We need a two-axis gantry loader for people who run small machining cells and still lift parts between the machine and the next station by hand. It has to carry 50 kg, gripper included, over a working stroke of 1,000 mm sideways and 500 mm up and down, at 1.4 m/s and 1 m/s, with 2 m/s² on both axes. It should come back to a point within 0.1 mm. The lowest pick is at least 600 mm below the column tops. We expect to build 120 a year.

It sits on our standard columns: 200 mm square, 1,830 mm between centres, with 320 mm square heads drilled for six M16, three at 120 mm along the beam in two rows 274 mm apart. Stay within 550 mm in front of the column centreline because of the aisle, and within 1,750 mm above the column tops because of the roof. Site hoists lift 500 kg, so keep it under 450 kg. Our grippers take four M10 on 200 x 180 mm and two 8 mm pins 250 mm apart, 30 mm behind the middle, and need 6 bar air and 24 V signals. Some cells have a light sliding hatch that the loader should tow by a 20 mm wide tongue, 50 N at most. The cabinet is a separate job: 220 V three-phase, and a category 1 stop that cuts the drives after 0.3 s.

It will run two shifts in coolant mist and fine chips, at 5 to 40 °C, and nobody will grease it by hand between services. The load must stay up when the power fails, and an overrun at full speed has to end softly. We have the usual machine builder's shop: lathes, mills, saws, welding, sheet metal and paint, plus outside people for castings, forgings, extrusions, gears, moulding, heat treatment and plating.

## Design

**What moves, and how hard it pulls**

I start from the moving masses, because they set the drives and the overrun. I allow 79 kg for the ram and about 100 kg for the saddle. With the 50 kg payload, Z lifts about 130 kg, or 1,275 N, and X moves about 230 kg.

A telescopic ram would save headroom, but the roof leaves 1,750 mm, so a single ram will do. A solid 120 mm steel bar of the ram's length weighs 0.12 x 0.12 x 1.241 x 7,850 = 140 kg. That is about 100 kg more than a tube, and Z would then hold some 230 kg, or 2,250 N, against the 1,770 N that I can get from a compact motor. So the ram is a 120 x 120 x 10 tube, 1,241 mm long.

**One closed beam**

Two beams with the ram between them would balance the load, but a housing about 200 mm deep leaves only 60 mm a side on the 320 mm heads for a beam with its rail and blocks. The ram therefore hangs in front of one beam and twists it.

An I-beam 200 mm high has about a hundredth of a box's torsional stiffness, or less, so I take a 200 x 200 x 8 tube. The 2,250 N moving weight at mid-span bends it by 2,250 x 1,830³ / (48 x 210,000 x 3.7e7) = 0.04 mm. With all that weight at the ram's axis, 234 mm from the beam's, the twist moves the tool by about 0.05 mm.

Aluminium would be lighter, but over 20 °C it grows about 0.5 mm more than a 2 m steel rack. The beam is S235.

Two size 25 rails lie 150 mm apart on its face. The rack lies under the upper rail, teeth down. Rails need straighter seats than a welded tube offers, so seat strips, ribs, end plates, risers and pads are welded on first. The weldment is then stress relieved, and only after that are the seats milled in one set-up and the pads faced. The threads for rails and rack are in the 8 mm strips alone. The tube has 10 mm relief holes behind them, so taps and screw ends run free.

**Saddle and ram housing**

If the Z rails stood still, the housing would have to be as long as the stroke. I put two size 30 low rails on the ram's sides and four blocks in a housing 395 mm high. Grease hoses then go to blocks that don't move along Z.

The housing is bolted from plates: a 20 mm saddle plate, two 25 mm sides and a 20 mm front. A casting would need a pattern and the same machining, and 120 a year doesn't call for one. Only the left side is dowelled. The right side takes its place from its own blocks within its screws' clearance, so nothing needs shims. Two shoulders on the saddle plate's back rest on the upper X blocks, so the weight doesn't hang on screw friction.

**Racks, and motors that fit the aisle**

A ball screw on X would have to be much thicker than its load asks. At 1.4 m/s a 20 mm lead turns at 4,200 rpm, while a 25 mm screw 1.5 m long whips below 3,100 even with both ends clamped. A belt on Z would put the load on one flexible member. Both axes get hardened module 2 helical racks and a 30-tooth pinion, 200 mm a turn.

- X: 3.2 N m through 7:1 gives 3.2 x 7 x 0.94 / 0.0318 = 660 N. With the rotor counted as 11 kg, 2 m/s² takes 480 N before friction. The hatch adds 50 N. Speed is 3,000 / 7 x 200 / 60 = 1,430 mm/s.
- Z: 6 N m through 10:1 gives 1,770 N. Lifting at 2 m/s² takes 1,275 + 190 x 2 = 1,655 N, with the rotor counted as 60 kg. Speed is 1,000 mm/s.

An ordinary flanged servo would stand 100 mm or more further out and break the aisle limit. I specify short gear motors with motor, brake and encoder in one case. The Z unit ends 495 mm in front of the column centreline.

The pinion overhangs its bearings. At the teeth there are 130 x 11.8 = 1,535 N along the rack, 1,640 N with the separating force. The front bearing takes 1,640 x 68.5 / 30 = 3.7 kN, about 4 kN with the helix's axial thrust, against a dynamic rating of 35 kN. Even drive and brake together would bring at most some 20 kN for a moment, against 44 kN static.

Each motor sits on a 12 mm aluminium plate with six slots. Two jack screws draw it toward the rack to set the mesh, and thin nuts lock them. Key and splines carry the torque between brake and pinion, so nothing there can slip.

**Running out of stroke**

The limit switches need room in front of the buffers. On X the loaded saddle at full speed has 0.5 x 240 x 1.43² = 245 J, while a 25 x 20 mm polyurethane buffer takes roughly 13 J. The drive must do the work. At its 1,980 N peak it stops in 124 mm, plus 14 mm for a 10 ms delay. I give it 160 mm at each end.

On Z, gravity works against the stop going down and helps it going up: 53 and 30 mm. The room is 70 mm below and 34 mm above. With 5 mm of spare at each end of the working strokes, the ranges from buffer to buffer are 1,330 and 614 mm.

The right X stop has to run in behind the saddle to meet its striker. That lane must stay free of leads and hoses, so clamps hold the sensor leads flat there and two hoses swerve round the striker.

**Lines and grease**

Cables plug into the beam's back, where no two sockets take the same plug, and cross to the saddle in a chain of 96 mm bend radius. Air and tool signals go on through a second chain and down inside the ram to two ports behind its foot.

A pump on the saddle feeds all eight blocks and a foam pinion on each rack. Blocks have wipers and gearboxes have lip seals. Inductive sensors read steel flags, and mist doesn't blind them as it would an optical beam.

**Making and putting together**

The saddle and front plates are laser-cut; the front one is faced where something seats, and the saddle's back is milled down round its shoulders; the tool plate is plasma-cut and milled all round. Many small steel pieces come from bright flat bar, and the tray, post and brackets are folded sheet. Rails, racks, gear motors, chains and sensors are bought. At 120 a year, two or three a week, the shop's milling hours have to be worked out.

The beam gets its rails and rack. The ram and housing are built on a bench, hung on the X blocks and screwed down. Drives follow, then chains. For service, the ram is let down until it rests on its end stops before the Z drive comes off. Both foam pinions draw out on their arms. The X one is awkward: its screws are reached from under the housing, and its hose comes off at the distributor.

**Against the brief**

- Payload and strokes: met, with 50 kg in the sums above and 1,000 and 500 mm between the limit switches. Acceleration: met on my motor ratings; X takes 530 of 660 N, and Z 1,655 N of its 3,500 N peak, friction apart. Speeds: 1,430 and 1,000 mm/s, so Z has nothing to spare, and the supplier must confirm its 3,000 rpm under load.
- Return within 0.1 mm: to be tested. The encoders sit on the motors, so mesh play of about 0.06 mm counts, and the gearbox's own play with it. That leaves the gearbox 0.04 mm at the teeth, or 4 arc minutes, which its maker must promise. From 5 to 40 °C a metre of steel also grows 0.4 mm, so the taught points may need correcting.
- Lowest pick: met, 665 mm below the column tops against 600.
- Aisle: met as drawn, 495 of 550 mm. With the beam 45 mm further forward it is 540 mm, to be checked against the supplier's motor. Roof: met, about 1,550 mm with the ram up and its chain above it, which leaves 200 mm for a longer ram.
- Mass: met on estimate. The pieces add up to about 380 of the 450 kg; to be weighed.
- Columns and gripper: bolts and pins met, room for a deep gripper missed. In the right overrun the tool plate passes 19 mm in front of the column, so a gripper that reaches further back could strike it. The beam must move forward on its pads until the deepest gripper clears the column with its part. The pads give it 45 mm at most, so a gripper can then reach 19 + 45 = 64 mm behind the tool plate; whether that is enough has to be checked on the grippers and their parts. Beyond 14 mm the front M16 screws come under the risers, and at 45 mm the pads have no ledge left for the front weld, so the screws' length and that weld have to be worked out too.
- Hatch: met, by a fork under the saddle with a 22 mm gap for the 20 mm tongue; its 50 N is in X's 530 N.
- Power failure: met. The Z brake holds 12 x 10 / 0.0318 = 3,770 N, three times the load.
- Category 1 stop: met. X needs about 0.18 of the 0.3 s and Z less.
- Soft overrun: missed when neither drive nor brake acts; the rest to be tested. While the drive works, no buffer is struck at speed. But drive and brake together would slow a rising ram by about (3,500 + 3,770 / 0.94 + 1,275) / 190 = 46 m/s², and the gripper would have to hold its part through that. So the Z brake falls in only when the drive has stopped the ram, which takes 0.1 s at most, or at once if drive or power fails; that leaves (3,770 / 0.94 + 1,275) / 190 = 28 m/s² with the full load and up to (3,770 / 0.94 + 775) / 139 = 34 m/s² with a light part, and the grip for both has to be worked out. The X brake alone, with a 20 ms delay, uses the whole 160 mm and just touches the buffer. An unbraked run at full speed is more than the buffers can take. Hydraulic shock absorbers must replace them, for 245 J on X and, with the fall through the 70 mm below, 0.5 x 190 x 1² + 1,275 x 0.07 = 184 J on Z, plus what the drive adds, and the weight while they give. Their stroke and the stops' screws have to be worked out, and Z may need a longer ram.
- Air at the tool: supplied through an 8 mm hose; pressure under flow to be tested.
- 24 V signals: met, by an 8-pole socket for 30 V and 2 A at the ram's foot.
- Hand greasing: none as long as the pump's 125 cm³ lasts; refill interval to be worked out from the makers' grease rates and tested.
- Mist, chips, temperature and two shifts: to be tested, and the life of guides and racks calculated. The rails have no bellows; if chips pass the wipers, they need covers.

Two more doubts. The short gear motors' sizes and ratings are my estimates until a supplier confirms them. At the right end the X chain has almost no lying run left and its first link lifts at the pivoting foot, so that needs a trial.

The model that follows has neither the shock absorbers nor the beam's new place yet, and both hold up its release. The Z brake's timing is set in the cabinet, before the first loaded run.

design.py (build123d, millimetres) builds the pieces and their assembly, and ends with product, the parts list, where each made piece names the folder of its shop programs. Part 1 of 4:

FILE: design.py
"""Two-axis XZ gantry loader: a welded box beam, a saddle on two rails, and a ram. Both axes run on helical racks."""
import math
from functools import cache
from types import SimpleNamespace

from build123d import *


def grid(us, vs):
    return [(u, v) for u in us for v in vs]


def row(first, pitch, count):
    return [first + k * pitch for k in range(count)]


def both(half, middle=0):
    return [middle - half, middle + half]


# ---------------------------------------------------------------- standard parts
PITCH = {3: 0.5, 4: 0.7, 5: 0.8, 6: 1, 8: 1.25, 10: 1.5, 12: 1.75, 16: 2}  # ISO 261
CLEAR = {3: 3.4, 4: 4.5, 5: 5.5, 6: 6.6, 8: 9, 10: 11}  # ISO 273
COUNTERBORE = {4: (8, 4.5), 5: (9.5, 5.5), 6: (11, 6.5), 8: (15, 9), 10: (18, 11)}  # for ISO 4762: across, deep
CAP_HEAD = {3: (5.5, 2.5), 4: (7, 3), 5: (8.5, 4), 6: (10, 5), 8: (13, 6), 10: (16, 8)}  # ISO 4762: head, key
BUTTON_HEAD = {4: (7.6, 2.2, 2.5), 5: (9.5, 2.75, 3), 6: (10.5, 3.3, 4)}  # ISO 7380: head, height, key
SINK = 2.24  # ISO 10642: the head's diameter over the thread's
WASHER = {5: (5.3, 10, 1), 6: (6.4, 12, 1.6)}  # ISO 7089: bore, outside, thickness
WIDE_WASHER = (5.3, 15, 1.2)  # ISO 7093, M5
NUT_AF, THIN_NUT, LOCK_NUT, NYLON_H = 8, 2.5, 4.7, 1.5  # M5: ISO 4035 and ISO 7040
CLINCH_HOLE, CLINCH_D, CLINCH_H, STUD_HOLE, STUD_L = 6.4, 8.7, 2, 5, 16  # self-clinching nut and stud M5
TOOTHED_D, TOOTHED_T, LUG_T, LUG_L, LUG_BARREL = 11, 0.7, 1, 22, 7  # DIN 6798 washer and ring lug M6
REAM_STOCK, SMALL_THREAD = 0.2, 12  # left for the reamer; depth of the small blind threads
BREAK = 0.5  # lead-in of bores and ends

# Profile rail guides: size 25 high (HGH25CA) on X, size 30 low (EGH30CA) on Z
X_GUIDE = SimpleNamespace(w=23, h=22, length=2100, first=40, pitch=60, count=35, block_w=48, block_h=40, gap=5.5, body=58, block_l=84, holes=35, thread=6, deep=8)
Z_GUIDE = SimpleNamespace(w=28, h=23, length=1040, first=40, pitch=80, count=13, block_w=60, block_h=42, gap=10, body=70, block_l=98, holes=40, thread=8, deep=12)
RAIL_BORE, RAIL_SINK, GUIDE_PLAY, ELBOW, ELBOW_DROP = 7, 9, 0.1, 10, 7

# Helical racks of module 2, 24 square, and their pinions
MODULE, PRESSURE, TOOTH_PITCH, BACKLASH = 2, 20, 20 / 3, 0.03
HELIX = math.acos(math.pi * MODULE / TOOTH_PITCH)
RACK, RACK_LINE, RACK_HOLE, RACK_PITCH, RACK_SINK, RACK_DOWEL, RACK_DOWEL_L = 24, 22, 8, 125, 7, 6, 30
X_RACK_L, Z_RACK_L, DOWEL_OVER = 2000, 1000, 0.012  # an m6 dowel stands this much over its size
PINION_TEETH, PINION_W, PINION_LIFT, PINION_HUB, PINION_L = 30, 21, 4, 40, 37
PINION_RECESS, PINION_RECESS_H = 32, 6
OILER_TEETH, OILER_W, OILER_LIFT, OILER_HUB, OILER_PLAY = 18, 18, 9, 16, 0.2  # foam pinion
OILER_GROOVE_D, OILER_GROOVE_W = 14, 5  # in its sleeve
PINION_R, OILER_R = (teeth * TOOTH_PITCH / (2 * math.pi) for teeth in (PINION_TEETH, OILER_TEETH))
PINION_OFF, OILER_OFF = RACK_LINE + PINION_R, RACK_LINE + OILER_R  # from the rack's back
END_WASHER_D, END_WASHER_T = 30, 6
AXLE_D, AXLE_PLAY, AXLE_PRESS, AXLE_THREAD, AXLE_GROOVE_D, AXLE_GROOVE_W = 12, 0.1, 0.04, 8, 10, 3
GREASE_WAY, GREASE_IN, GREASE_OUT = 2, 6, 21  # the axle's two cross holes and their heights
ARM_W, ARM_T, ARM_NOSE, ARM_TAIL, ARM_TAPS = 20, 12, 16, 55, grid([30, 48], [0])  # the arm that carries it
AXLE_SINK, AXLE_SINK_H, AXLE_SLIDE = 14, 8.5, 10
BUFFER_D, BUFFER_H, BUFFER_STUD = 25, 20, 8

# Servo gear motors: a frameless motor, its brake and its encoder in one sealed case with a planetary stage.
# Pilot 80, shaft 22 with a DIN 6885 key, four M6 on a circle of 100
GEAR_FLANGE, GEAR_FLANGE_T, GEAR_FLANGE_R, GEAR_D, GEAR_L, ADAPTER_T = 112, 12, 12, 104, 45, 10
PILOT, NOSE_L, GEAR_BOLTS, SHAFT_D, KEY, KEY_L = 80, 30, 100, 22, 6, 28
# Two taper roller bearings 32006 (C 35 kN, C0 44 kN), back to back on a shoulder and preloaded by a nut; their load centres lie 30 apart.
JOURNAL, BEARING_D, BEARING_W, CUP_W, RACE, SHOULDER_D, SHOULDER_W, SEAL_D, SEAL_W = 30, 55, 17, 13, (44, 51), 47, 4, 42, 7
GEAR_MODULE, RING_TEETH, PLANET_PIN, PLANET_AT, PLANET_W, RUNNING = 0.8, 108, 10, 20, 14, 0.05
NEEDLES_D, CHEEK, END_PLAY, RING_RIM = 14, 3, 0.15, 4
MOTOR_SPIGOT, MOTOR_SHAFT, MOTOR_BEARING, MOTOR_BEARING_W, SPLINE, SPLINE_L = 2, 20, 32, 7, 12, 25  # two 61804; the sun's shank
END_TURNS, ROTOR_RIM, ROTOR_WEB, ENCODER_D, ENCODER_H, BRAKE_DISC = 5, 7, 6, 40, 10, 2
X_DRIVE = SimpleNamespace(ratio=7, size=120, corner=None, length=105, stator=94, rotor=58, stack=28, brake=16, disc=72, dimple=18, plugs=(-10, 10))
Z_DRIVE = SimpleNamespace(ratio=10, size=130, corner=16, length=116, stator=118, rotor=76, stack=30, brake=19, disc=90, dimple=22, plugs=(10, -10))
MOTOR_RECESS, MOTOR_RECESS_H, MOTOR_BOSS = 104, 5, 55
PLUG, PLUG_L, PLUG_AT = 16, 30, 4

# Drag chains: 44 x 75 inside on X, 36 x 50 on Z
X_CHAIN = SimpleNamespace(pitch=75, radius=96, high=66, room=44, inside=75, links=16, end=80, pivot=50, closed=0)  # its foot is of the pivoting kind
Z_CHAIN = SimpleNamespace(pitch=65, radius=75, high=58, room=36, inside=50, links=19, end=85, pivot=0, closed=12)
LINK_SIDE, LINK_PIN, LINK_PLAY, LINK_BAR, CHAIN_LIFT = 8, 14, 0.2, 7, 0.5
END_FLOOR, END_HOLE, END_EAR, COMB_W, COMB_DEEP, COMB_PITCH = 5, 55, 14, 4, 12, 11

SENSOR_L, SENSOR_W, SENSOR_H, SENSOR_EYE, SENSOR_HOLES = 30, 18, 10, 9, grid([14], both(5.5))  # flat inductive sensor
SOCKET_PITCH, SOCKET_L, SOCKET_NOSE, CORD_PLUG_L, CORD_PLUG_GRIP = 1.5, 22, 10, 38, 8  # feed-through sockets
M12_SOCKET = SimpleNamespace(thread=16, hexagon=19, nose=12, mouth=9, plug=15)  # IEC 61076-2-101
M17_SOCKET = SimpleNamespace(thread=20, hexagon=24, nose=17, mouth=13, plug=21)  # for the motors
CODES = {"x power": 60, "z power": 120, "x encoder": 60, "z encoder": 120, "sensors": 90, "tool": 150}  # degrees between a socket's two keys
PUMP_W, PUMP_D, PUMP_H, PUMP_HOLES, PUMP_EAR = 90, 60, 105, grid(both(53), [0]), 4
PUMP_OUTLET, PUMP_SPOUT = (32, 46), 6
BOX_W, BOX_L, BOX_H, BOX_HOLES, BOX_PORTS, BOX_TRUNK = 30, 130, 20, grid([0], both(58)), row(-42, 14, 7), 30  # sensor box
MANIFOLD_L, MANIFOLD_W, MANIFOLD_H, MANIFOLD_HOLES, INLET_V, OUTLET_STEP = 138, 22, 14, grid(both(64), [0]), -5, 12
FITTING_D, FITTING_L, FITTING_THREAD = 10, 12, 5  # push-in fitting M6 x 1
GROMMET_WALL, GROMMET_LIP, BARB, BARB_L, AIR_BORE = 1, 1, 0.7, 2, 5.5
POWER_D, SIGNAL_D, EARTH_D, LEAD_D, AIR_D, GREASE_D = 9, 6, 5, 3.5, 8, 4  # cables and hoses
CABLE_LIFT, HOSE_LIFT, LEAD_LIFT = 6, MANIFOLD_H / 2, 2.5  # their axes off the plates; the hoses pass over the leads
CLAMP_W, CLAMP_END, CLAMP_SLIT, LEAD_STEP = 10, 6, 1, 4.5  # cable clamps
STANDOFF_AF, STANDOFF_H, STANDOFF_THREAD = 7, 30, 10
MOTOR_CLAMP = SimpleNamespace(high=12, lift=CABLE_LIFT, ways=((12, SIGNAL_D), (21, POWER_D)))
LEAD_CLAMP = SimpleNamespace(high=6, lift=LEAD_LIFT, ways=[(u, LEAD_D) for u in row(10, LEAD_STEP, 3)])
HOSE_CLAMP = SimpleNamespace(high=12, lift=HOSE_LIFT, ways=[(u, GREASE_D) for u in row(10, OUTLET_STEP, 4)])

# ---------------------------------------------------------------- beam (along x from its middle; v is up from its axis)
BEAM, BEAM_L, BEAM_X, BEAM_Z = 200, 2120, 1050, 870
BEAM_WALL, BEAM_R = 8, 16  # hot-finished, EN 10210
RELIEF_HOLE, VENT_D, VENT_AT = 10, 8, (0, -40)  # under each thread of the seats; in the floor
END_T, END_PROUD = 15, 40
RIB_T, RIB_IN, RIB_PLAY, RIB_HOLE, RIB_COPE, SEAM_W, SEAM_H = 8, 130, 3, 110, 20, 30, 6
PAD, PAD_T, PAD_PROUD, PAD_R, RISER_T = 320, 20, 45, 3, 10
PAD_BOLTS = grid(row(-120, 120, 3), both(137))  # M16 from below, through the heads of the columns, which are levelled at their feet
GAUGE, RACK_V, X_RACK_AT = 150, 50, -17
SEAT, SEAT_SHOULDER, UPPER_SEAT, LOWER_SEAT, SEAT_EDGE = 8, 4, 60, 30, 88
UPPER_V, LOWER_V = SEAT_EDGE - UPPER_SEAT / 2, LOWER_SEAT / 2 - SEAT_EDGE
STOP_L, STOP_W, STOP_H, STOP_V, STOP_HOLES, STOP_BUFFER = 58, 30, 36, -10, grid(both(15), [0]), 20
STOPS_AT = (-964, 817)
STOP_DOWEL_L = 20
TRAY_L, TRAY_W, TRAY_H, TRAY_T, TRAY_X, TRAY_Y = 1770, 125, 32, 2, -108, 87.5
TRAY_HOLES = grid(row(-840, 280, 7), [0])
BEAM_EARTH, TRAY_EARTH = (-190, 66), (-12, -48)
X_CHAIN_FIXED, X_CHAIN_MOVING = 701, 265  # x of the end pins
SOCKETS_X, SOCKET_STEP, SOCKETS, SOCKET_V = -36, 36, 7, 114
SOCKET_PLATE_L, SOCKET_PLATE_H, SOCKET_PLATE_T, SOCKET_PLATE_V = 256, 80, 5, 92
SOCKET_PLATE_HOLES = grid(both(80), [-22])
WINDOW_L, WINDOW_IN, WINDOW_H = 240, 14, 22  # the cables' way out of the tray
X_FLAG_L, X_FLAG_W, X_FLAG_T, X_FLAG_HOLES = 180, 16, 16, grid(both(60), [0])  # the beam stays over three sensing ranges away
TRACKS = row(22, 78, 3)  # y of the X sensors and their flags; 60 lie between the sensors
X_OVERRUN, Z_OVERRUN, X_HOME, Z_HOME = 160, 70, 220, 150  # from a buffer (on Z, at the bottom of the stroke) to where its limit switch trips, and to the home switch
X_WORK, Z_WORK, WORK_SPARE = 1000, 500, 5  # the working strokes, and from their ends to the limit switches

# ---------------------------------------------------------------- saddle (u along x from the ram's axis, v up from the beam's axis)
RAM_X, SADDLE_T = 462, 20
SADDLE_LEFT, SADDLE_SHOULDER, SADDLE_RIGHT, SADDLE_LOW, SADDLE_WING, SADDLE_TOP = -335, -186, 174, -110, 106, 285
SADDLE_Y = -SEAT - X_GUIDE.block_h
X_PINION = (-252, RACK_V - PINION_OFF)
X_BLOCKS = grid([X_PINION[0], 148], both(GAUGE / 2))
HANGER_L, HANGER_H, HANGER_V = 52, 4, (GAUGE + X_GUIDE.block_w) / 2  # the two shoulders by which the saddle hangs on its upper blocks
X_OILER, X_ARM_TURN = (-77, RACK_V - OILER_OFF), -90
NOSE_HOLE = 90
GUARD_W, GUARD_H, GUARD_T, GUARD_BORE, GUARD_STEP, GUARD_LEFT, GUARD_HOLES = 88, 90, 36, 79, 27, 13, grid(both(36), [-37])
STRIKER_HOLES, LEFT_STRIKER = grid([0], both(15)), (-317, STOP_V)
RIGHT_STRIKER = (3, -13)  # it lies lengthwise; the right stop runs in behind the saddle to meet it
STRIKER_L, STRIKER_W, STRIKER_H, STRIKER_NOSE, STRIKER_THREAD = 30, 46, 40, 10, 22
DRIVE_T, DRIVE_H, SLOT_SLIDE = 12, 180, 10
X_PLATE = SimpleNamespace(w=120, slots=grid(row(-42.5, 42.5, 3), both(73)), turn=90, jacks=both(21), pilots=[(-26, -68)])
Z_PLATE = SimpleNamespace(w=130, slots=grid(row(-46, 46, 3), both(77)), turn=0, jacks=both(45), pilots=[])
JACK_GAP, JACK_DEEP, PIN_PILOT = 4, 14, 4
X_BAR = SimpleNamespace(length=86, w=16, screws=both(36), jacks=X_PLATE.jacks)
Z_BAR = SimpleNamespace(length=142, w=21, screws=both(62), jacks=Z_PLATE.jacks)
X_BAR_AT = (X_PINION[0], X_PINION[1] + DRIVE_H / 2 + JACK_GAP + X_BAR.w / 2)
LEDGE_L, LEDGE_W, LEDGE_T, LEDGE_U, LEDGE_HOLES = 132, 65, 12, -252, grid(both(58), [22.5])
FORK_W, FORK_L, FORK_H, FORK_GAP, FORK_DEEP, FORK_R, FORK_AT, FORK_HOLES = 56, 52, 32, 22, 19, 5, (-16, -6.5), grid(both(19), [0])
SADDLE_SPARES, SMALL_SPARES = grid([-151], row(-93, 60, 4)), [(-175, 35)]  # M10 and M6, for accessories
MANIFOLD_AT = (-6, 166)
CLIPS, CLIP_REACH, CLIP_T = grid([-175, -70, 40], [-66]), 9, 0.6
MOTOR_WAY = (-180, -2, 22, 46)  # u, v, width, length of the X motor cables' slot
HOUSING_WAYS = [(u, 135, 14, 62) for u in both(87)]  # for grease hoses and sensor leads
SIDE_WAY, SIDE_WAY_D = (136, 123), 28  # for the Z motor's cables
POST_SCREWS, POST_WAY, POST_WAY_D = grid([-172, -146], [180, 264]), (-160, 222), 28
PUMP_AT, BOX_AT = (0, 232), (142, 212)
X_CLAMPS, STANDOFFS, HOSE_CLAMPS = grid([-164], [57, 94]), grid([-60, 45], [106]), [(-2, 18), (22, 100)]
LEAD_CLAMPS, SADDLE_EARTHS = [(4, -97), *grid([56], [*both(22, STOP_V), 92])], [(-87, 215), (-120, 272)]  # two clamps hold the leads flat where the right stop passes
POST_T = 3
BRACKET_T, NOTCH_AT, NOTCH_H = 5, -9, 47  # the notch lets the X motor's cables by
CHAIN_BRACKET_U, CHAIN_BRACKET_W, CHAIN_BRACKET_LOW, CHAIN_BRACKET_TOP = -181, 98, 108, 314
SHELF_W, SHELF_REACH, RELIEF, RELIEF_DEEP = 46, 186, 5, 12
POST_W, POST_D, POST_H, POST_U, POST_LOW = 72, 83, 397, -204, 157
SENSOR_BRACKET_U, SENSOR_BRACKET_W, SENSOR_BRACKET_H, SENSOR_BRACKET_REACH, SENSOR_GAP = -55, 64, 48, 240, 3
SENSOR_BRACKET_HOLES, SENSOR_SLIDE, X_SENSOR_U = grid(both(22), [36]), 4, -73
ARM_CLAMPS = grid([4], [54, 187])

# Z housing (v up from its middle)
HOUSING_W, HOUSING_H, HOUSING_V, SIDE_T, SIDE_D, FRONT_T = 240, 395, 82.5, 25, 164, 20
HOUSING_SCREWS = row(-165, 110, 4)
FRONT_DOWELS, REAR_DOWELS = both(110), both(130)
SIDE_U = (HOUSING_W - SIDE_T) / 2
DOWEL_D, DOWEL_L, DOWEL_DEEP, SIDE_THREAD = 8, 24, 13, 20
DOWEL_SLIDE, DOWEL_PLAY = 2, 0.03  # the room of a second dowel, along and across its slot
Z_BLOCKS, GROOVE_W = both(132.5), 62
DUCT_V, DUCT_L, DUCT_W, DUCT_H, DUCT_WAY, DUCT_ROOF, DUCT_HOLES = 43, 40, 50, 14, 24, 2, grid([0], both(18.5))
SIDE_CLAMPS, FRONT_CLIPS = grid([-10, -58], [60]), [(83, -20), (58, -171)]
BUFFER_U, BUFFER_Y, HOLDER_PROUD = 80, 37, 8
HOLDER_L, HOLDER_W, HOLDER_T, HOLDER_HOLES, POCKET_DEEP = 48, 35, 15, both(9), 21  # let into the side plates
HOLDER_IN, HOLDER_SUNK = BUFFER_D / 2, HOLDER_T - HOLDER_PROUD
Z_SENSOR_Y, TAB_L, TAB_H = 42, 16, 12
SENSOR_BAR_L, SENSOR_BAR_W, SENSOR_BAR_Y, SENSOR_BAR_SCREWS = 295, 30, 48, (30, 138)
SENSOR_BAR_AT = (SENSOR_BAR_Y, (HOUSING_H - SENSOR_BAR_L) / 2)

# ---------------------------------------------------------------- ram (z up from the tool plate's top)
RAM, RAM_GAP = 120, 6
RAM_WALL, RAM_R = 10, 16  # hot-finished, EN 10210, and straightened to 0.5
RAM_SKIM, RACK_SKIM, SEAT_RUNOUT, SEAT_R, SEAT_SPARE = 3, 2, 10, 5, 3  # the seats of its rails and rack
FOOT_PINS, FOOT_PIN_D, FOOT_PIN_L, FOOT_PIN_DEEP = list(zip(both((RAM - RAM_WALL) / 2), (0, 10))), 5, 16, 10
RAM_Y = SADDLE_Y - SADDLE_T - RAM_GAP - RAM / 2
TOOL_L, TOOL_W, TOOL_T, CAP_L, CAP_W, CAP_T = 310, 260, 25, 250, 180, 20
BLOCK_H, BLOCK_HOLES = 88, grid(both(25), both(24))
SIDE_BLOCK = SimpleNamespace(w=100, t=30, ends=both(41), screw=30)
FOOT_BLOCK = SimpleNamespace(w=120, t=20, ends=both(45), screw=20)
BLOCK_THREAD = 18
HOUSING_Z = BEAM_Z + HOUSING_V
RAM_L = HOUSING_Z + HOUSING_H / 2 + HOLDER_PROUD + BUFFER_H + BLOCK_H - TOOL_T
Z_RAIL_AT, Z_RACK_AT, Z_RACK_U = 629, 663, 39
Z_PINION, Z_OILER = (Z_RACK_U - PINION_OFF, 80.5), (Z_RACK_U - OILER_OFF, -155.5)
Z_BAR_AT = (Z_PINION[0] + Z_PLATE.w / 2 + JACK_GAP + Z_BAR.w / 2, Z_PINION[1])
FACE_HOLE, FACE_HOLE_AT, SPARE_HOLES = 12, 466, grid([33], [113, 139])
Z_FLAG_L, Z_FLAG_W, Z_FLAG_H, Z_FLAG_Y, Z_FLAGS, FLAG_HOLES = 56, 16, 22, 40, (251, 977), grid(both(14), [0])
LONG_FLAG_L, LONG_FLAG_HOLES = 90, grid(both(30), [0])  # the upper flag, for the bottom limit and home
TOOL_BOLTS = grid(both(100), both(90))
TOOL_DOWELS, HOSE_HOLE = grid(both(125), [30]), 40  # both dowels lie behind the middle, so that a gripper fits one way only
PORT_L, PORT_W, PORT_T, PORTS, PORT_HOLES = 110, 32, 5, grid(both(18), [0]), grid(both(46), [0])
PORT_WINDOW = 26
Z_CHAIN_Y, Z_CHAIN_FIXED = -110, 1396
Z_CHAIN_X = RAM_X + POST_U + POST_T + CHAIN_LIFT + Z_CHAIN.high / 2
CAP_WAY, CAP_WAY_D = (Z_CHAIN_X + 2 * Z_CHAIN.radius - RAM_X, Z_CHAIN_Y - RAM_Y), 36
CAP_EARTH = (49, 43)

# ---------------------------------------------------------------- what follows from the sizes
RIB = BEAM - 2 * BEAM_WALL - RIB_PLAY
X_STROKE = (BEAM_X + STOPS_AT[1] - STOP_L / 2 - BUFFER_H) - (RAM_X + RIGHT_STRIKER[0] + STRIKER_W / 2)
Z_STROKE = HOUSING_Z - HOUSING_H / 2 - HOLDER_PROUD - BUFFER_H - TOOL_T - BLOCK_H
X_CHAIN_Z = BEAM_Z + BEAM / 2 + TRAY_T + CHAIN_LIFT + X_CHAIN.high / 2
SHELF_V = X_CHAIN_Z + 2 * X_CHAIN.radius - X_CHAIN.high / 2 - CHAIN_LIFT - BEAM_Z
SENSOR_SHELF_V = -BEAM / 2 - X_FLAG_T - SENSOR_GAP - SENSOR_H - BRACKET_T
# Left limit, home and right limit; top limit, bottom limit and home. A limit's flag covers its sensor all the way into the buffer
X_FLAGS = list(zip([RAM_X + X_SENSOR_U - BEAM_X + s for s in (X_OVERRUN - X_FLAG_L / 2, X_HOME - X_FLAG_L / 2, X_STROKE - X_OVERRUN + X_FLAG_L / 2)], TRACKS))
Z_SENSORS = [TOOL_T + z - HOUSING_Z for z in (Z_FLAGS[0] + Z_FLAG_L / 2 + Z_OVERRUN + Z_WORK + 2 * WORK_SPARE, Z_FLAGS[1] - LONG_FLAG_L / 2 + Z_OVERRUN, Z_FLAGS[1] - LONG_FLAG_L / 2 + Z_HOME)]
AXLE_L = X_GUIDE.block_h - OILER_LIFT + OILER_PLAY
OUTLETS = row(-4.5 * OUTLET_STEP, OUTLET_STEP, 10)


def shifted(spots, by):
    return [(u + by[0], v + by[1]) for u, v in spots]


def on_circle(d):
    return grid(both(d / 2 * math.cos(math.pi / 4)), both(d / 2 * math.cos(math.pi / 4)))


def rail_holes(guide):
    return row(guide.first - guide.length / 2, guide.pitch, guide.count)


def block_holes(guide):
    return grid(both(guide.holes / 2), both(guide.holes / 2))


def rack_holes(length):
    return row((RACK_PITCH - length) / 2, RACK_PITCH, length // RACK_PITCH)


def rack_dowel(length):
    """A rack's back lies on the shoulder of its seat, so one dowel fixes it."""
    return length / 2 - RACK_PITCH / 4


def end_holes(chain):
    return grid([END_HOLE], both(chain.inside / 2 - 10))


UPPER_TAPS = grid(rail_holes(X_GUIDE), [GAUGE / 2]) + grid([X_RACK_AT + u for u in rack_holes(X_RACK_L)], [RACK_V - RACK_HOLE])
LOWER_TAPS = grid(rail_holes(X_GUIDE), [-GAUGE / 2])
X_RACK_PINS = [(X_RACK_AT + rack_dowel(X_RACK_L), RACK_V - RACK_HOLE)]
STOP_TAPS = [spot for x in STOPS_AT for spot in shifted(STOP_HOLES, (x, STOP_V))]
STOP_PINS = grid(STOPS_AT, [STOP_V])
TRAY_END_HOLES = shifted(end_holes(X_CHAIN), (X_CHAIN_FIXED - BEAM_X - TRAY_X, 0))
TRAY_TAPS = shifted(TRAY_HOLES + TRAY_END_HOLES, (TRAY_X, TRAY_Y - BEAM / 2))
TRAY_EARTH_TAP = shifted([TRAY_EARTH], (TRAY_X, TRAY_Y - BEAM / 2))
FLAG_TAPS = [spot for x, y in X_FLAGS for spot in shifted(X_FLAG_HOLES, (x, y - BEAM / 2))]
SOCKET_TAPS = shifted(SOCKET_PLATE_HOLES, (SOCKETS_X, SOCKET_PLATE_V))
SOCKET_SPOTS = grid(row(-SOCKET_STEP * (SOCKETS - 1) / 2, SOCKET_STEP, SOCKETS), [SOCKET_V - SOCKET_PLATE_V])
SOCKET_THREADS = ((SOCKET_SPOTS[:2], M17_SOCKET.thread), (SOCKET_SPOTS[2:], M12_SOCKET.thread))
SADDLE_OUTLINE = [(SADDLE_LEFT, SADDLE_LOW), (SADDLE_RIGHT, SADDLE_LOW), (SADDLE_RIGHT, SADDLE_TOP), (SADDLE_SHOULDER, SADDLE_TOP), (SADDLE_SHOULDER, SADDLE_WING), (SADDLE_LEFT, SADDLE_WING)]
RIB_SIDE = [(RIB_COPE - RIB / 2, -RIB / 2), (-SEAM_W / 2, -RIB / 2), (SEAM_H - SEAM_W / 2, SEAM_H - RIB / 2), (SEAM_W / 2 - SEAM_H, SEAM_H - RIB / 2), (SEAM_W / 2, -RIB / 2), (RIB / 2 - RIB_COPE, -RIB / 2)]
RIB_OUTLINE = RIB_SIDE + [(-v, u) for u, v in RIB_SIDE[::5]] + [(-u, -v) for u, v in RIB_SIDE[::5]] + [(v, -u) for u, v in RIB_SIDE[::5]]
X_BLOCK_SCREWS = [spot for block in X_BLOCKS for spot in shifted(block_holes(X_GUIDE), block)]
STRIKER_SCREWS = shifted(STRIKER_HOLES, LEFT_STRIKER) + shifted([(v, u) for u, v in STRIKER_HOLES], RIGHT_STRIKER)
X_ARM_SCREWS = shifted([(s * math.cos(math.radians(X_ARM_TURN)), s * math.sin(math.radians(X_ARM_TURN))) for s, _ in ARM_TAPS], X_OILER)
HANGERS = [u for u, v in X_BLOCKS if v > 0]
EDGE_SCREWS, FRONT_PINS, REAR_PINS = grid(both(SIDE_U), HOUSING_SCREWS), grid([-SIDE_U], FRONT_DOWELS), grid([-SIDE_U], REAR_DOWELS)
SIDE_TAPS = grid(HOUSING_SCREWS, [SIDE_T / 2])
HOLDER_SCREWS, HOLDER_TAPS = grid([SIDE_U - BUFFER_U], HOLDER_HOLES), grid([u - BUFFER_Y for u in HOLDER_HOLES], [SIDE_T / 2])
X_GUARD_TAPS, Z_GUARD_TAPS = shifted(GUARD_HOLES, X_PINION), shifted([(v, u) for u, v in GUARD_HOLES], Z_PINION)
LEDGE_TAPS = [(LEDGE_U + u, SADDLE_T / 2) for u, _ in LEDGE_HOLES]
X_SLOT_TAPS, Z_SLOT_TAPS = shifted(X_PLATE.slots, X_PINION), shifted(Z_PLATE.slots, Z_PINION)
X_BAR_TAPS, Z_BAR_TAPS = shifted(grid(X_BAR.screws, [0]), X_BAR_AT), shifted(grid([0], Z_BAR.screws), Z_BAR_AT)
SENSOR_BRACKET_TAPS = shifted(SENSOR_BRACKET_HOLES, (SENSOR_BRACKET_U, SENSOR_SHELF_V))
PUMP_TAPS, BOX_TAPS = shifted(PUMP_HOLES, PUMP_AT), shifted(BOX_HOLES, BOX_AT)
SMALL_TAPS = BOX_TAPS + shifted(MANIFOLD_HOLES, MANIFOLD_AT) + X_CLAMPS + STANDOFFS + HOSE_CLAMPS + LEAD_CLAMPS
DUCT_TAPS = shifted(DUCT_HOLES, (0, DUCT_V))
Z_BLOCK_SCREWS = [spot for v in Z_BLOCKS for spot in shifted(block_holes(Z_GUIDE), (0, v))]
Z_SENSOR_TAPS = [spot for v in Z_SENSORS for spot in shifted(SENSOR_HOLES, (Z_SENSOR_Y - SENSOR_BAR_Y, v - SENSOR_BAR_AT[1]))]
SENSOR_BAR_HOLES, SENSOR_BAR_TAPS = grid([SENSOR_BAR_Y], SENSOR_BAR_SCREWS), [(0, v - SENSOR_BAR_AT[1]) for v in SENSOR_BAR_SCREWS]
SENSOR_BAR_OUTLINE = shifted([(-SENSOR_BAR_W, -SENSOR_BAR_L), (0, -SENSOR_BAR_L), (0, 0), (TAB_L, 0), (TAB_L, TAB_H), (-SENSOR_BAR_W, TAB_H)], (SENSOR_BAR_W / 2, SENSOR_BAR_L / 2))
X_SENSOR_TAPS = [spot for y in TRACKS for spot in shifted(SENSOR_HOLES, (X_SENSOR_U - SENSOR_BRACKET_U, y - SADDLE_Y))]
SHELF_TAPS = shifted(end_holes(X_CHAIN), (X_CHAIN_MOVING - RAM_X - CHAIN_BRACKET_U, TRAY_Y - SADDLE_Y))
POST_STUDS = [(Z_CHAIN_Y - SADDLE_Y + SADDLE_T + v, Z_CHAIN_FIXED - u - BEAM_Z - POST_LOW) for u, v in end_holes(Z_CHAIN)]
FOOT_TAPS, HEAD_TAPS = shifted(BLOCK_HOLES, (0, BLOCK_H / 2)), shifted(BLOCK_HOLES, (0, RAM_L - BLOCK_H / 2))
Z_RAIL_TAPS = grid([0], [Z_RAIL_AT + v for v in rail_holes(Z_GUIDE)])
Z_RACK_TAPS = grid([Z_RACK_U - RACK_HOLE], [Z_RACK_AT + v for v in rack_holes(Z_RACK_L)])
Z_RACK_PINS = [(Z_RACK_U - RACK_HOLE, Z_RACK_AT - rack_dowel(Z_RACK_L))]
Z_FLAG_TAPS = [(-Z_FLAG_Y, z + u) for z, spots in zip(Z_FLAGS, (FLAG_HOLES, LONG_FLAG_HOLES)) for u, _ in spots]
RAIL_SEAT = (SEAT_SPARE / 2, Z_RAIL_AT, Z_GUIDE.w + SEAT_SPARE, Z_GUIDE.length + 2 * SEAT_RUNOUT)  # middle, width, length
RACK_SEAT = (Z_RACK_U - (RACK + SEAT_SPARE) / 2, Z_RACK_AT, RACK + SEAT_SPARE, Z_RACK_L + 3 * SEAT_RUNOUT)
SIDE_BLOCK_SCREWS = grid(both((RAM + SIDE_BLOCK.t) / 2), SIDE_BLOCK.ends)
FOOT_BLOCK_SCREWS = grid(FOOT_BLOCK.ends, both((RAM + FOOT_BLOCK.t) / 2))
CAP_TAPS = shifted(grid([0], both(Z_CHAIN.inside / 2 + LINK_SIDE + END_EAR / 2)), CAP_WAY)
GROOVE_H = RAM / 2 - RAM_SKIM + Z_GUIDE.block_h - (HOUSING_W / 2 - SIDE_T)
SIDE_BACK = RAM_GAP + RAM / 2  # from the rail to the side plate's rear edge
GEAR_OFF = SADDLE_T + DRIVE_T + X_GUIDE.block_h  # from a rack's seat to its gearbox's flange

UP, DOWN = (Align.CENTER, Align.CENTER, Align.MIN), (Align.CENTER, Align.CENTER, Align.MAX)


# ---------------------------------------------------------------- features
def facing(way, at=0):
    """The face square to an axis, such as "-Y", that lies at that coordinate; with the place of a spot on it, given in the other two coordinates."""
    axis = "XYZ".index(way[1])
    normal = [(way[0] == "+") * 2 - 1 if k == axis else 0 for k in range(3)]
    return lambda spot: Location(Plane((*spot[:axis], at, *spot[axis:]), z_dir=normal))


def holes(face, spots, d, deep):
    with Locations(*map(face, spots)):
        Cylinder(d / 2, deep, align=DOWN, mode=Mode.SUBTRACT)


def lead_in(face, spots, d, size=BREAK):
    with Locations(*map(face, spots)):
        Cone(d / 2 - size, d / 2 + size, 2 * size, align=DOWN, mode=Mode.SUBTRACT)


def tapped(face, spots, m, deep):
    """A blind thread, drilled three pitches deeper."""
    holes(face, spots, m, deep)
    holes(face, spots, m - PITCH[m], deep + 3 * PITCH[m])


def reamed(face, spots, d, deep):
    holes(face, spots, d, deep)
    holes(face, spots, d - REAM_STOCK, deep + 1)
    lead_in(face, spots, d)


def counterbored(face, spots, m, through, deep=None):
    holes(face, spots, CLEAR[m], through)
    holes(face, spots, COUNTERBORE[m][0], deep or COUNTERBORE[m][1])


def countersunk(face, spots, m, through):
    holes(face, spots, CLEAR[m], through)
    with Locations(*map(face, spots)):
        Cone(m / 2, SINK * m / 2, (SINK - 1) * m / 2, align=DOWN, mode=Mode.SUBTRACT)


def slots(top, spots, width, slide, deep, turn=0):
    with BuildSketch(Plane.XY.offset(top)) as sketch:
        with Locations(*spots):
            SlotCenterToCenter(slide, width, rotation=turn)
    extrude(sketch.sketch, -deep, mode=Mode.SUBTRACT)


def hole_and_slot(face, spots, d, deep):
    """For two dowels: a reamed hole locates the first; the second lies in a slot that points at it, and takes up the scatter of their distance."""
    first, second = map(face, spots)
    reamed(face, spots[:1], d, deep)
    for width, depth, taper in ((d + DOWEL_PLAY, deep, 0), (d + DOWEL_PLAY + 2 * BREAK, BREAK, 45)):
        with BuildSketch(Plane(second.position, second.position - first.position, second.z_axis.direction)) as slot:
            SlotCenterToCenter(DOWEL_SLIDE, width)
        extrude(slot.sketch, -depth, taper=taper, mode=Mode.SUBTRACT)


def square_tube(size, wall, radius):
    with BuildSketch() as section:
        RectangleRounded(size, size, radius)
        RectangleRounded(size - 2 * wall, size - 2 * wall, radius - wall, mode=Mode.SUBTRACT)
    return section.sketch


def folded(width, height, t, channel):
    """The section of a folded angle or channel: its outer corner at the origin, its legs along +x and +y."""
    reach = width if channel else 2 * width
    with BuildSketch() as section:
        RectangleRounded(reach, 2 * height, 2 * t, align=(Align.MIN, Align.MIN))
        with Locations((t, t)):
            RectangleRounded(reach - 2 * t, 2 * height, t, align=(Align.MIN, Align.MIN), mode=Mode.SUBTRACT)
        Rectangle(width, height, align=(Align.MIN, Align.MIN), mode=Mode.INTERSECT)
    return section.sketch


def turned(*profile):
    """The half-section of a ring or shaft about z, from (radius, z) corners."""
    with BuildSketch(Plane.XZ) as section:
        Polygon(*profile, align=None)
    return section.sketch


def ring(inner, outer, low, high):
    with BuildPart() as part:
        revolve(turned((inner / 2, low), (outer / 2, low), (outer / 2, high), (inner / 2, high)), Axis.Z)
    return part.part


# ---------------------------------------------------------------- the beam's pieces
@cache
def make_beam_tube():
    half = BEAM / 2
    with BuildPart() as tube:
        extrude(Plane.YZ * square_tube(BEAM, BEAM_WALL, BEAM_R), BEAM_L / 2, both=True)
        holes(facing("-Y", -half), UPPER_TAPS + LOWER_TAPS + X_RACK_PINS, RELIEF_HOLE, BEAM_WALL)  # room for taps and screws, whose threads are in the seats alone
        holes(facing("-Z", -half), [VENT_AT], VENT_D, BEAM_WALL)
        holes(facing("-Y", -half), STOP_PINS, DOWEL_D, BEAM_WALL)
        holes(facing("-Y", -half), STOP_TAPS, 8, BEAM_WALL)
        holes(facing("+Z", half), TRAY_TAPS, 5, BEAM_WALL)
        holes(facing("-Z", -half), FLAG_TAPS, 4, BEAM_WALL)
        holes(facing("+Y", half), SOCKET_TAPS, 5, BEAM_WALL)
        holes(facing("+Y", half), [BEAM_EARTH], 6, BEAM_WALL)
        holes(facing("+Z", half), TRAY_EARTH_TAP, 6, BEAM_WALL)
    return tube.part


@cache
def make_upper_seat():
    """The rib between its two seats is the shoulder of both the upper rail and the rack."""
    with BuildPart() as seat:
        Box(X_GUIDE.length, UPPER_SEAT, SEAT, align=UP)
        with Locations((0, RACK_V - UPPER_V, 0)):
            Box(X_GUIDE.length, (GAUGE - X_GUIDE.w) / 2 - RACK_V, SEAT + SEAT_SHOULDER, align=(Align.CENTER, Align.MIN, Align.MIN))
        holes(facing("+Z", SEAT), shifted(UPPER_TAPS, (0, -UPPER_V)), 6, SEAT)
        holes(facing("+Z", SEAT), shifted(X_RACK_PINS, (0, -UPPER_V)), RACK_DOWEL, SEAT)
    return seat.part


@cache
def make_lower_seat():
    with BuildPart() as seat:
        Box(X_GUIDE.length, LOWER_SEAT, SEAT, align=UP)
        holes(facing("+Z", SEAT), shifted(LOWER_TAPS, (0, -LOWER_V)), 6, SEAT)
    return seat.part


@cache
def make_end_plate():
    with BuildPart() as plate:
        with BuildSketch():
            RectangleRounded(BEAM + END_PROUD, BEAM, BEAM_R)
        extrude(amount=END_T)
    return plate.part


@cache
def make_rib():
    """It keeps the tube square over a pad. It passes the narrowest bore of the tube's tolerance, with its corners and its seam, and stands on the floor."""
    with BuildPart() as rib:
        with BuildSketch():
            Polygon(*RIB_OUTLINE, align=None)
            Circle(RIB_HOLE / 2, mode=Mode.SUBTRACT)
        extrude(amount=RIB_T)
    return rib.part


@cache
def make_riser():
    with BuildPart() as riser:
        with BuildSketch():
            RectangleRounded(PAD, BEAM, PAD_R)
        extrude(amount=RISER_T)
    return riser.part


@cache
def make_pad():
    with BuildPart() as pad:
        with BuildSketch():
            RectangleRounded(PAD, PAD, PAD_R)
        extrude(amount=PAD_T)
        holes(facing("+Z", PAD_T), PAD_BOLTS, 16, PAD_T)
    return pad.part


@cache
def make_stop_block():
    with BuildPart() as block:
        Box(STOP_L, STOP_W, STOP_H, align=UP)
        counterbored(facing("+Z", STOP_H), STOP_HOLES, 8, STOP_H)
        reamed(facing("-Z"), [(0, 0)], DOWEL_D, DOWEL_DEEP)
        holes(facing("+X", STOP_L / 2), [(0, STOP_BUFFER)], 6, STOP_L / 2 - STOP_HOLES[1][0])  # the buffer's thread
    return block.part


@cache
def make_tray():
    with BuildPart() as tray:
        extrude(Plane.YZ * Pos(-TRAY_W / 2, 0) * folded(TRAY_W, TRAY_H, TRAY_T, True), TRAY_L / 2, both=True)
        holes(facing("+Z", TRAY_T), TRAY_HOLES + TRAY_END_HOLES, CLEAR[5], TRAY_T)
        holes(facing("+Z", TRAY_T), [TRAY_EARTH], CLEAR[6], TRAY_T)
        with Locations((SOCKETS_X - TRAY_X, TRAY_W / 2 - WINDOW_IN, 0)):
            Box(WINDOW_L, WINDOW_IN, WINDOW_H, align=(Align.CENTER, Align.MIN, Align.MIN), mode=Mode.SUBTRACT)
    return tray.part


@cache
def make_socket_plate():
    with BuildPart() as plate:
        with BuildSketch():
            RectangleRounded(SOCKET_PLATE_L, SOCKET_PLATE_H, SOCKET_PLATE_T)
        extrude(amount=SOCKET_PLATE_T)
        for spots, d in SOCKET_THREADS:
            holes(facing("+Z", SOCKET_PLATE_T), spots, d, SOCKET_PLATE_T)
        holes(facing("+Z", SOCKET_PLATE_T), SOCKET_PLATE_HOLES, CLEAR[5], SOCKET_PLATE_T)
    return plate.part


@cache
def make_x_flag():
    with BuildPart() as flag:
        Box(X_FLAG_L, X_FLAG_W, X_FLAG_T, align=UP)
        counterbored(facing("+Z", X_FLAG_T), X_FLAG_HOLES, 4, X_FLAG_T)
    return flag.part


# ---------------------------------------------------------------- the saddle's pieces
@cache
def make_saddle_plate():
    front, back = facing("+Z", SADDLE_T), facing("-Z")
    with BuildPart() as plate:
        with BuildSketch():
            Polygon(*SADDLE_OUTLINE, align=None)
        extrude(amount=SADDLE_T)
        with Locations(*[(u, HANGER_V, 0) for u in HANGERS]):
            Box(HANGER_L, SADDLE_WING - HANGER_V, HANGER_H, align=(Align.CENTER, Align.MIN, Align.MAX))
        holes(front, [X_PINION], NOSE_HOLE, SADDLE_T)
        counterbored(front, X_BLOCK_SCREWS + X_ARM_SCREWS, 6, SADDLE_T)
        counterbored(front, STRIKER_SCREWS, 8, SADDLE_T)
        holes(front, X_SLOT_TAPS + CLIPS + SMALL_SPARES, 6, SADDLE_T)
        holes(front, SADDLE_SPARES, 10, SADDLE_T)
        tapped(front, X_BAR_TAPS, 5, SMALL_THREAD)
        hole_and_slot(front, shifted(REAR_PINS, (0, HOUSING_V)), DOWEL_D, DOWEL_DEEP)
        holes(front, POST_SCREWS, CLEAR[5], SADDLE_T)
        holes(front, [POST_WAY], POST_WAY_D, SADDLE_T)
        holes(front, [SIDE_WAY], SIDE_WAY_D, SADDLE_T)
        for u, v, width, length in [MOTOR_WAY, *HOUSING_WAYS]:
            slots(SADDLE_T, [(u, v)], width, length - width, SADDLE_T, 90)
        counterbored(back, shifted(EDGE_SCREWS, (0, HOUSING_V)), 10, SADDLE_T)
        tapped(back, PUMP_TAPS + SENSOR_BRACKET_TAPS + X_GUARD_TAPS, 5, SMALL_THREAD)
        tapped(back, SADDLE_EARTHS, 6, SMALL_THREAD)
        tapped(back, SMALL_TAPS, 4, SMALL_THREAD)
        tapped(facing("-Y", SADDLE_LOW), LEDGE_TAPS, 6, SMALL_THREAD)
    return plate.part


@cache
def make_striker():
    """The left buffer meets its -x face, the right one its -y face; either way a long heel eases the pull on its two screws."""
    with BuildPart() as striker:
        with Locations((STRIKER_L / 2 - STRIKER_NOSE, 0, 0)):
            Box(STRIKER_L, STRIKER_W, STRIKER_H, align=UP)
        tapped(facing("+Z", STRIKER_H), STRIKER_HOLES, 8, STRIKER_THREAD)
    return striker.part


def side_edges(hand):
    return sorted((-hand * SIDE_BACK, hand * (SIDE_D - SIDE_BACK)))


def side_pins(hand):
    """Only the left plate is dowelled. The right one takes its place from its blocks, within the clearance of its screws."""
    return [grid(vs, [SIDE_T / 2]) if hand > 0 else [] for vs in (REAR_DOWELS, FRONT_DOWELS)]


def groove_edges(hand):
    """The left groove's rear flank is the shoulder of its blocks, and its front has room for the sensor bar."""
    return (-Z_GUIDE.block_w / 2, SENSOR_BAR_Y + SENSOR_BAR_W / 2 + 1) if hand > 0 else both(GROOVE_W / 2)


def housing_side(hand):
    """x runs from the rail, z from the inner face outward. The left plate (hand 1) has its front edge at +x, the right one at -x."""
    low, high = side_edges(hand)
    with BuildPart() as side:
        with Locations(((low + high) / 2, 0, 0)):
            Box(SIDE_D, HOUSING_H, SIDE_T, align=UP)
        near, far = groove_edges(hand)
        with Locations(((near + far) / 2, 0, 0)):
            Box(far - near, HOUSING_H, GROOVE_H, align=UP, mode=Mode.SUBTRACT)
        counterbored(facing("+Z", SIDE_T), Z_BLOCK_SCREWS, 8, SIDE_T)
        for edge, pins in zip((facing("-X", low), facing("+X", high)), side_pins(hand)):
            tapped(edge, SIDE_TAPS, 10, SIDE_THREAD)
            if pins:
                reamed(edge, pins, DOWEL_D, DOWEL_L / 2)
        slots(POCKET_DEEP, grid([-BUFFER_Y], both(HOUSING_H / 2)), 2 * HOLDER_SUNK, HOLDER_W, POCKET_DEEP)
        for way, floor in zip(("-Y", "+Y"), both(HOUSING_H / 2 - HOLDER_SUNK)):
            tapped(facing(way, floor), HOLDER_TAPS, 6, SMALL_THREAD)
        tapped(facing("-Z", GROOVE_H), DUCT_TAPS, 4, SMALL_THREAD)
        if hand > 0:
            counterbored(facing("+Z", SIDE_T), SENSOR_BAR_HOLES, 5, SIDE_T)
        else:
            tapped(facing("+Z", SIDE_T), SIDE_CLAMPS, 4, SMALL_THREAD)
    return side.part


@cache
def make_left_side():
    return housing_side(1)


@cache
def make_right_side():
    return housing_side(-1)


@cache
def make_sensor_bar():
    """It hangs on the side plate by its tab. With the ram raised and its two screws out, it draws up out of the housing with the three Z sensors."""
    with BuildPart() as bar:
        with BuildSketch():
            Polygon(*SENSOR_BAR_OUTLINE, align=None)
        extrude(amount=GROOVE_H)
        holes(facing("+Z", GROOVE_H), Z_SENSOR_TAPS, 3, GROOVE_H)
        holes(facing("+Z", GROOVE_H), SENSOR_BAR_TAPS, 5, GROOVE_H)
    return bar.part


@cache
def make_duct():
    """A bridge on a side plate, which keeps leads or a hose off the rail that runs past."""
    with BuildPart() as duct:
        Box(DUCT_L, DUCT_W, DUCT_H, align=UP)
        Box(DUCT_L, DUCT_WAY, DUCT_H - DUCT_ROOF, align=UP, mode=Mode.SUBTRACT)
        counterbored(facing("+Z", DUCT_H), DUCT_HOLES, 4, DUCT_H)
    return duct.part

@cache
def make_front_plate():
    front = facing("+Z", FRONT_T)
    with BuildPart() as plate:
        Box(HOUSING_W, HOUSING_H, FRONT_T, align=UP)
        counterbored(front, EDGE_SCREWS, 10, FRONT_T)
        holes(front, [Z_PINION], NOSE_HOLE, FRONT_T)
        holes(front, Z_SLOT_TAPS, 6, FRONT_T)
        tapped(front, Z_BAR_TAPS, 5, SMALL_THREAD)
        slots(FRONT_T, [Z_OILER], CLEAR[6], AXLE_SLIDE, FRONT_T)
        slots(FRONT_T, [Z_OILER], AXLE_SINK, AXLE_SLIDE, AXLE_SINK_H)
        hole_and_slot(facing("-Z"), FRONT_PINS, DOWEL_D, DOWEL_DEEP)
        tapped(facing("-Z"), Z_GUARD_TAPS, 5, SMALL_THREAD)
        tapped(facing("-Z"), FRONT_CLIPS, 6, SMALL_THREAD)
    return plate.part


@cache
def make_buffer_plate():
    with BuildPart() as plate:
        with Locations((HOLDER_L / 2 - HOLDER_IN, 0, 0)):
            Box(HOLDER_L, HOLDER_W, HOLDER_T, align=UP)
        holes(facing("+Z", HOLDER_T), [(0, 0)], 6, HOLDER_T)
        countersunk(facing("+Z", HOLDER_T), HOLDER_SCREWS, 6, HOLDER_T)
    return plate.part


def drive_plate(size, edge):
    with BuildPart() as plate:
        Box(size.w, DRIVE_H, DRIVE_T, align=UP)
        holes(facing("+Z", DRIVE_T), [(0, 0)], PILOT, DRIVE_T)  # H7 for the gearbox's pilot
        lead_in(facing("+Z", DRIVE_T), [(0, 0)], PILOT)
        slots(DRIVE_T, size.slots, CLEAR[6], SLOT_SLIDE, DRIVE_T, size.turn)
        counterbored(facing("-Z"), on_circle(GEAR_BOLTS), 6, DRIVE_T)
        tapped(edge, grid(size.jacks, [DRIVE_T / 2]), 5, JACK_DEEP)
        if size.pilots:
            holes(facing("+Z", DRIVE_T), size.pilots, PIN_PILOT, DRIVE_T)
    return plate.part


@cache
def make_x_drive_plate():
    return drive_plate(X_PLATE, facing("+Y", DRIVE_H / 2))


@cache
def make_z_drive_plate():
    return drive_plate(Z_PLATE, facing("+X", Z_PLATE.w / 2))


def jack_bar(size):
    """Its two jack screws draw the drive plate, and with it the pinion, toward the rack; a thin nut locks each against the bar."""
    with BuildPart() as bar:
        Box(size.length, size.w, DRIVE_T, align=UP)
        counterbored(facing("+Z", DRIVE_T), grid(size.screws, [0]), 5, DRIVE_T)
        counterbored(facing("+Y", size.w / 2), grid(size.jacks, [DRIVE_T / 2]), 5, size.w)
    return bar.part


@cache
def make_x_jack_bar():
    return jack_bar(X_BAR)


@cache
def make_z_jack_bar():
    return jack_bar(Z_BAR)


@cache
def make_guard():
    """It stands round a pinion, on the back of the saddle plate or of the front plate; the rack passes through its rebate."""
    with BuildPart() as guard:
        Box(GUARD_W, GUARD_H, GUARD_T, align=UP)
        holes(facing("+Z", GUARD_T), [(0, 0)], GUARD_BORE, GUARD_T)
        with Locations((0, GUARD_STEP, GUARD_LEFT)):
            Box(GUARD_W, GUARD_H, GUARD_T, align=(Align.CENTER, Align.MIN, Align.MIN), mode=Mode.SUBTRACT)
        counterbored(facing("+Z", GUARD_T), GUARD_HOLES, 5, GUARD_T)
    return guard.part


@cache
def make_ledge():
    with BuildPart() as ledge:
        Box(LEDGE_L, LEDGE_W, LEDGE_T, align=UP)
        holes(facing("+Z", LEDGE_T), LEDGE_HOLES, CLEAR[6], LEDGE_T)
        counterbored(facing("+Z", LEDGE_T), shifted(FORK_HOLES, FORK_AT), 5, LEDGE_T)
    return ledge.part


@cache
def make_fork():
    with BuildPart() as fork:
        Box(FORK_W, FORK_L, FORK_H, align=UP)
        with BuildSketch(Plane.XZ):
            RectangleRounded(FORK_GAP, 2 * FORK_DEEP, FORK_R)
        extrude(amount=FORK_L / 2, both=True, mode=Mode.SUBTRACT)
        tapped(facing("+Z", FORK_H), FORK_HOLES, 5, SMALL_THREAD)
    return fork.part


@cache
def make_end_washer():
    with BuildPart() as washer:
        Cylinder(END_WASHER_D / 2, END_WASHER_T, align=UP)
        chamfer(washer.edges().filter_by(GeomType.CIRCLE), BREAK)
        countersunk(facing("+Z", END_WASHER_T), [(0, 0)], 6, END_WASHER_T)
    return washer.part


@cache
def make_oiler_arm():
    """It lies on a plate at z = 0 and takes grease in at its nose. On X its screws lie between the ram and the left side, and it draws out under the right striker; on Z, out of the housing's bottom."""
    with BuildPart() as arm:
        with Locations(((ARM_TAIL - ARM_NOSE) / 2, 0, 0)):
            Box(ARM_NOSE + ARM_TAIL, ARM_W, ARM_T, align=UP)
        holes(facing("+Z", ARM_T), [(0, 0)], AXLE_D, ARM_T)
        lead_in(facing("+Z", ARM_T), [(0, 0)], AXLE_D)
        holes(facing("+Z", ARM_T), ARM_TAPS, 6, ARM_T)
        holes(facing("-X", -ARM_NOSE), [(0, GREASE_IN)], 6, ARM_NOSE)
    return arm.part


@cache
def make_oiler_axle():
    """Grease goes from the groove in its pressed shank up its bore, which its end screw shuts, and out into the foam pinion's sleeve."""
    shank, groove, journal = (AXLE_D + AXLE_PRESS) / 2, AXLE_GROOVE_D / 2, (AXLE_D - AXLE_PLAY) / 2
    low, high = both(AXLE_GROOVE_W / 2, GREASE_IN)
    with BuildPart() as axle:
        revolve(turned((0, 0), (shank - BREAK, 0), (shank, BREAK), (shank, low), (groove, low), (groove, high), (shank, high), (shank, ARM_T), (journal, ARM_T + OILER_PLAY),
                       (journal, AXLE_L - BREAK), (journal - BREAK, AXLE_L), (0, AXLE_L)), Axis.Z)
        holes(facing("+Z", AXLE_L), [(0, 0)], 5, AXLE_THREAD)
        holes(facing("+Z", AXLE_L), [(0, 0)], 5 - PITCH[5], AXLE_L - low)
        holes(facing("-X", -shank), grid([0], [GREASE_IN, GREASE_OUT]), GREASE_WAY, 2 * shank)
    return axle.part


@cache
def make_chain_bracket():
    """The origin is on the outer corner of its fold: the shelf runs along +y, the upright along -z."""
    with BuildPart() as bracket:
        section = folded(SHELF_REACH, SHELF_V - CHAIN_BRACKET_LOW, BRACKET_T, False)
        extrude(Plane(origin=(CHAIN_BRACKET_W / 2, 0, 0), x_dir=(0, 1, 0), z_dir=(-1, 0, 0)) * section, SHELF_W, dir=(-1, 0, 0))
        with Locations((-CHAIN_BRACKET_W / 2, 0, CHAIN_BRACKET_LOW - SHELF_V)):
            Box(CHAIN_BRACKET_W - SHELF_W - RELIEF, BRACKET_T, CHAIN_BRACKET_TOP - CHAIN_BRACKET_LOW, align=Align.MIN)
            Box(CHAIN_BRACKET_W, BRACKET_T, SHELF_V - CHAIN_BRACKET_LOW - RELIEF_DEEP, align=Align.MIN)
        with Locations((NOTCH_AT, 0, CHAIN_BRACKET_LOW - SHELF_V)):
            Box(CHAIN_BRACKET_W, BRACKET_T, NOTCH_H, align=Align.MIN, mode=Mode.SUBTRACT)
        holes(facing("-Y"), shifted(POST_SCREWS, (-CHAIN_BRACKET_U, -SHELF_V)), CLEAR[5], BRACKET_T)
        holes(facing("-Y"), shifted([POST_WAY], (-CHAIN_BRACKET_U, -SHELF_V)), POST_WAY_D, BRACKET_T)
        holes(facing("+Z"), SHELF_TAPS, 5, BRACKET_T)
    return bracket.part


@cache
def make_chain_post():
    """A trough that is open toward the ram. The origin is on its lower, rear, outer corner."""
    with BuildPart() as post:
        extrude(Plane(origin=(0, 0, 0), x_dir=(0, -1, 0), z_dir=(0, 0, 1)) * folded(POST_D, POST_W, POST_T, True), POST_H)
        holes(facing("+Y"), shifted(POST_SCREWS, (-POST_U, -POST_LOW)), CLINCH_HOLE, POST_T)
        holes(facing("+Y"), shifted([POST_WAY], (-POST_U, -POST_LOW)), POST_WAY_D, POST_T)
        holes(facing("-X"), POST_STUDS, STUD_HOLE, POST_T)
    return post.part


@cache
def make_sensor_bracket():
    """The origin is on the outer corner of its fold: the arm runs along +y, the upright along +z. Its slots set the sensors' gap; a key reaches them from either side."""
    with BuildPart() as bracket:
        extrude(Plane.YZ * folded(SENSOR_BRACKET_REACH, SENSOR_BRACKET_H, BRACKET_T, False), SENSOR_BRACKET_W / 2, both=True)
        with BuildSketch(Plane.XZ):
            with Locations(*SENSOR_BRACKET_HOLES):
                SlotCenterToCenter(SENSOR_SLIDE, CLEAR[5], rotation=90)
        extrude(amount=-BRACKET_T, mode=Mode.SUBTRACT)
        holes(facing("-Z"), X_SENSOR_TAPS, 3, BRACKET_T)
        holes(facing("-Z"), ARM_CLAMPS, 4, BRACKET_T)
    return bracket.part


# ---------------------------------------------------------------- the ram's pieces
def port_window(plane, v=0):
    with BuildSketch(plane) as window:
        with Locations((0, v)):
            SlotCenterToCenter(2 * PORTS[1][0], PORT_WINDOW)
    return window.sketch


@cache
def make_ram_tube():
    half = RAM / 2
    left, right, front, back = facing("-X", -half), facing("+X", half), facing("-Y", -half), facing("+Y", half)
    with BuildPart() as tube:
        extrude(square_tube(RAM, RAM_WALL, RAM_R), RAM_L)
        for plane, (u, v, width, length), deep in ((Plane.YZ.offset(half), RAIL_SEAT, RAM_SKIM), (Plane.YZ.offset(RAM_SKIM - half), RAIL_SEAT, RAM_SKIM), (Plane.XZ.offset(half), RACK_SEAT, RACK_SKIM)):
            with BuildSketch(plane):  # milled seats
                with Locations((u, v)):
                    RectangleRounded(width, length, SEAT_R)
            extrude(amount=-deep, mode=Mode.SUBTRACT)
        for side in (left, right):
            holes(side, Z_RAIL_TAPS, 6, RAM_WALL)
            holes(side, FOOT_TAPS + HEAD_TAPS, 8, RAM_WALL)
        holes(left, Z_FLAG_TAPS, 4, RAM_WALL)
        holes(front, Z_RACK_TAPS, 6, RAM_WALL)
        holes(front, Z_RACK_PINS, RACK_DOWEL, RAM_WALL)
        holes(front, SPARE_HOLES, 5, RAM_WALL)
        holes(front, [(0, FACE_HOLE_AT)], FACE_HOLE, RAM_WALL)
        for side in (front, back):
            holes(side, FOOT_TAPS, 8, RAM_WALL)
        extrude(port_window(Plane.XZ.offset(-half), BLOCK_H / 2), RAM_WALL, mode=Mode.SUBTRACT)
        holes(facing("-Z"), FOOT_PINS, FOOT_PIN_D, FOOT_PIN_DEEP)
        lead_in(facing("-Z"), FOOT_PINS, FOOT_PIN_D)
        with Locations(*[(*spot, FOOT_PIN_DEEP) for spot in FOOT_PINS]):
            Cone(FOOT_PIN_D / 2, 0, 0.3 * FOOT_PIN_D, align=UP, mode=Mode.SUBTRACT)  # the drill's point
    return tube.part


def ram_block(size):
    with BuildPart() as block:
        Box(size.w, BLOCK_H, size.t, align=UP)
        counterbored(facing("+Z", size.t), BLOCK_HOLES, 8, size.t)
        tapped(facing("-Y", -BLOCK_H / 2), grid(size.ends, [size.t / 2]), 8, BLOCK_THREAD)
    return block.part


@cache
def make_side_block():
    return ram_block(SIDE_BLOCK)


@cache
def make_foot_block():
    return ram_block(FOOT_BLOCK)
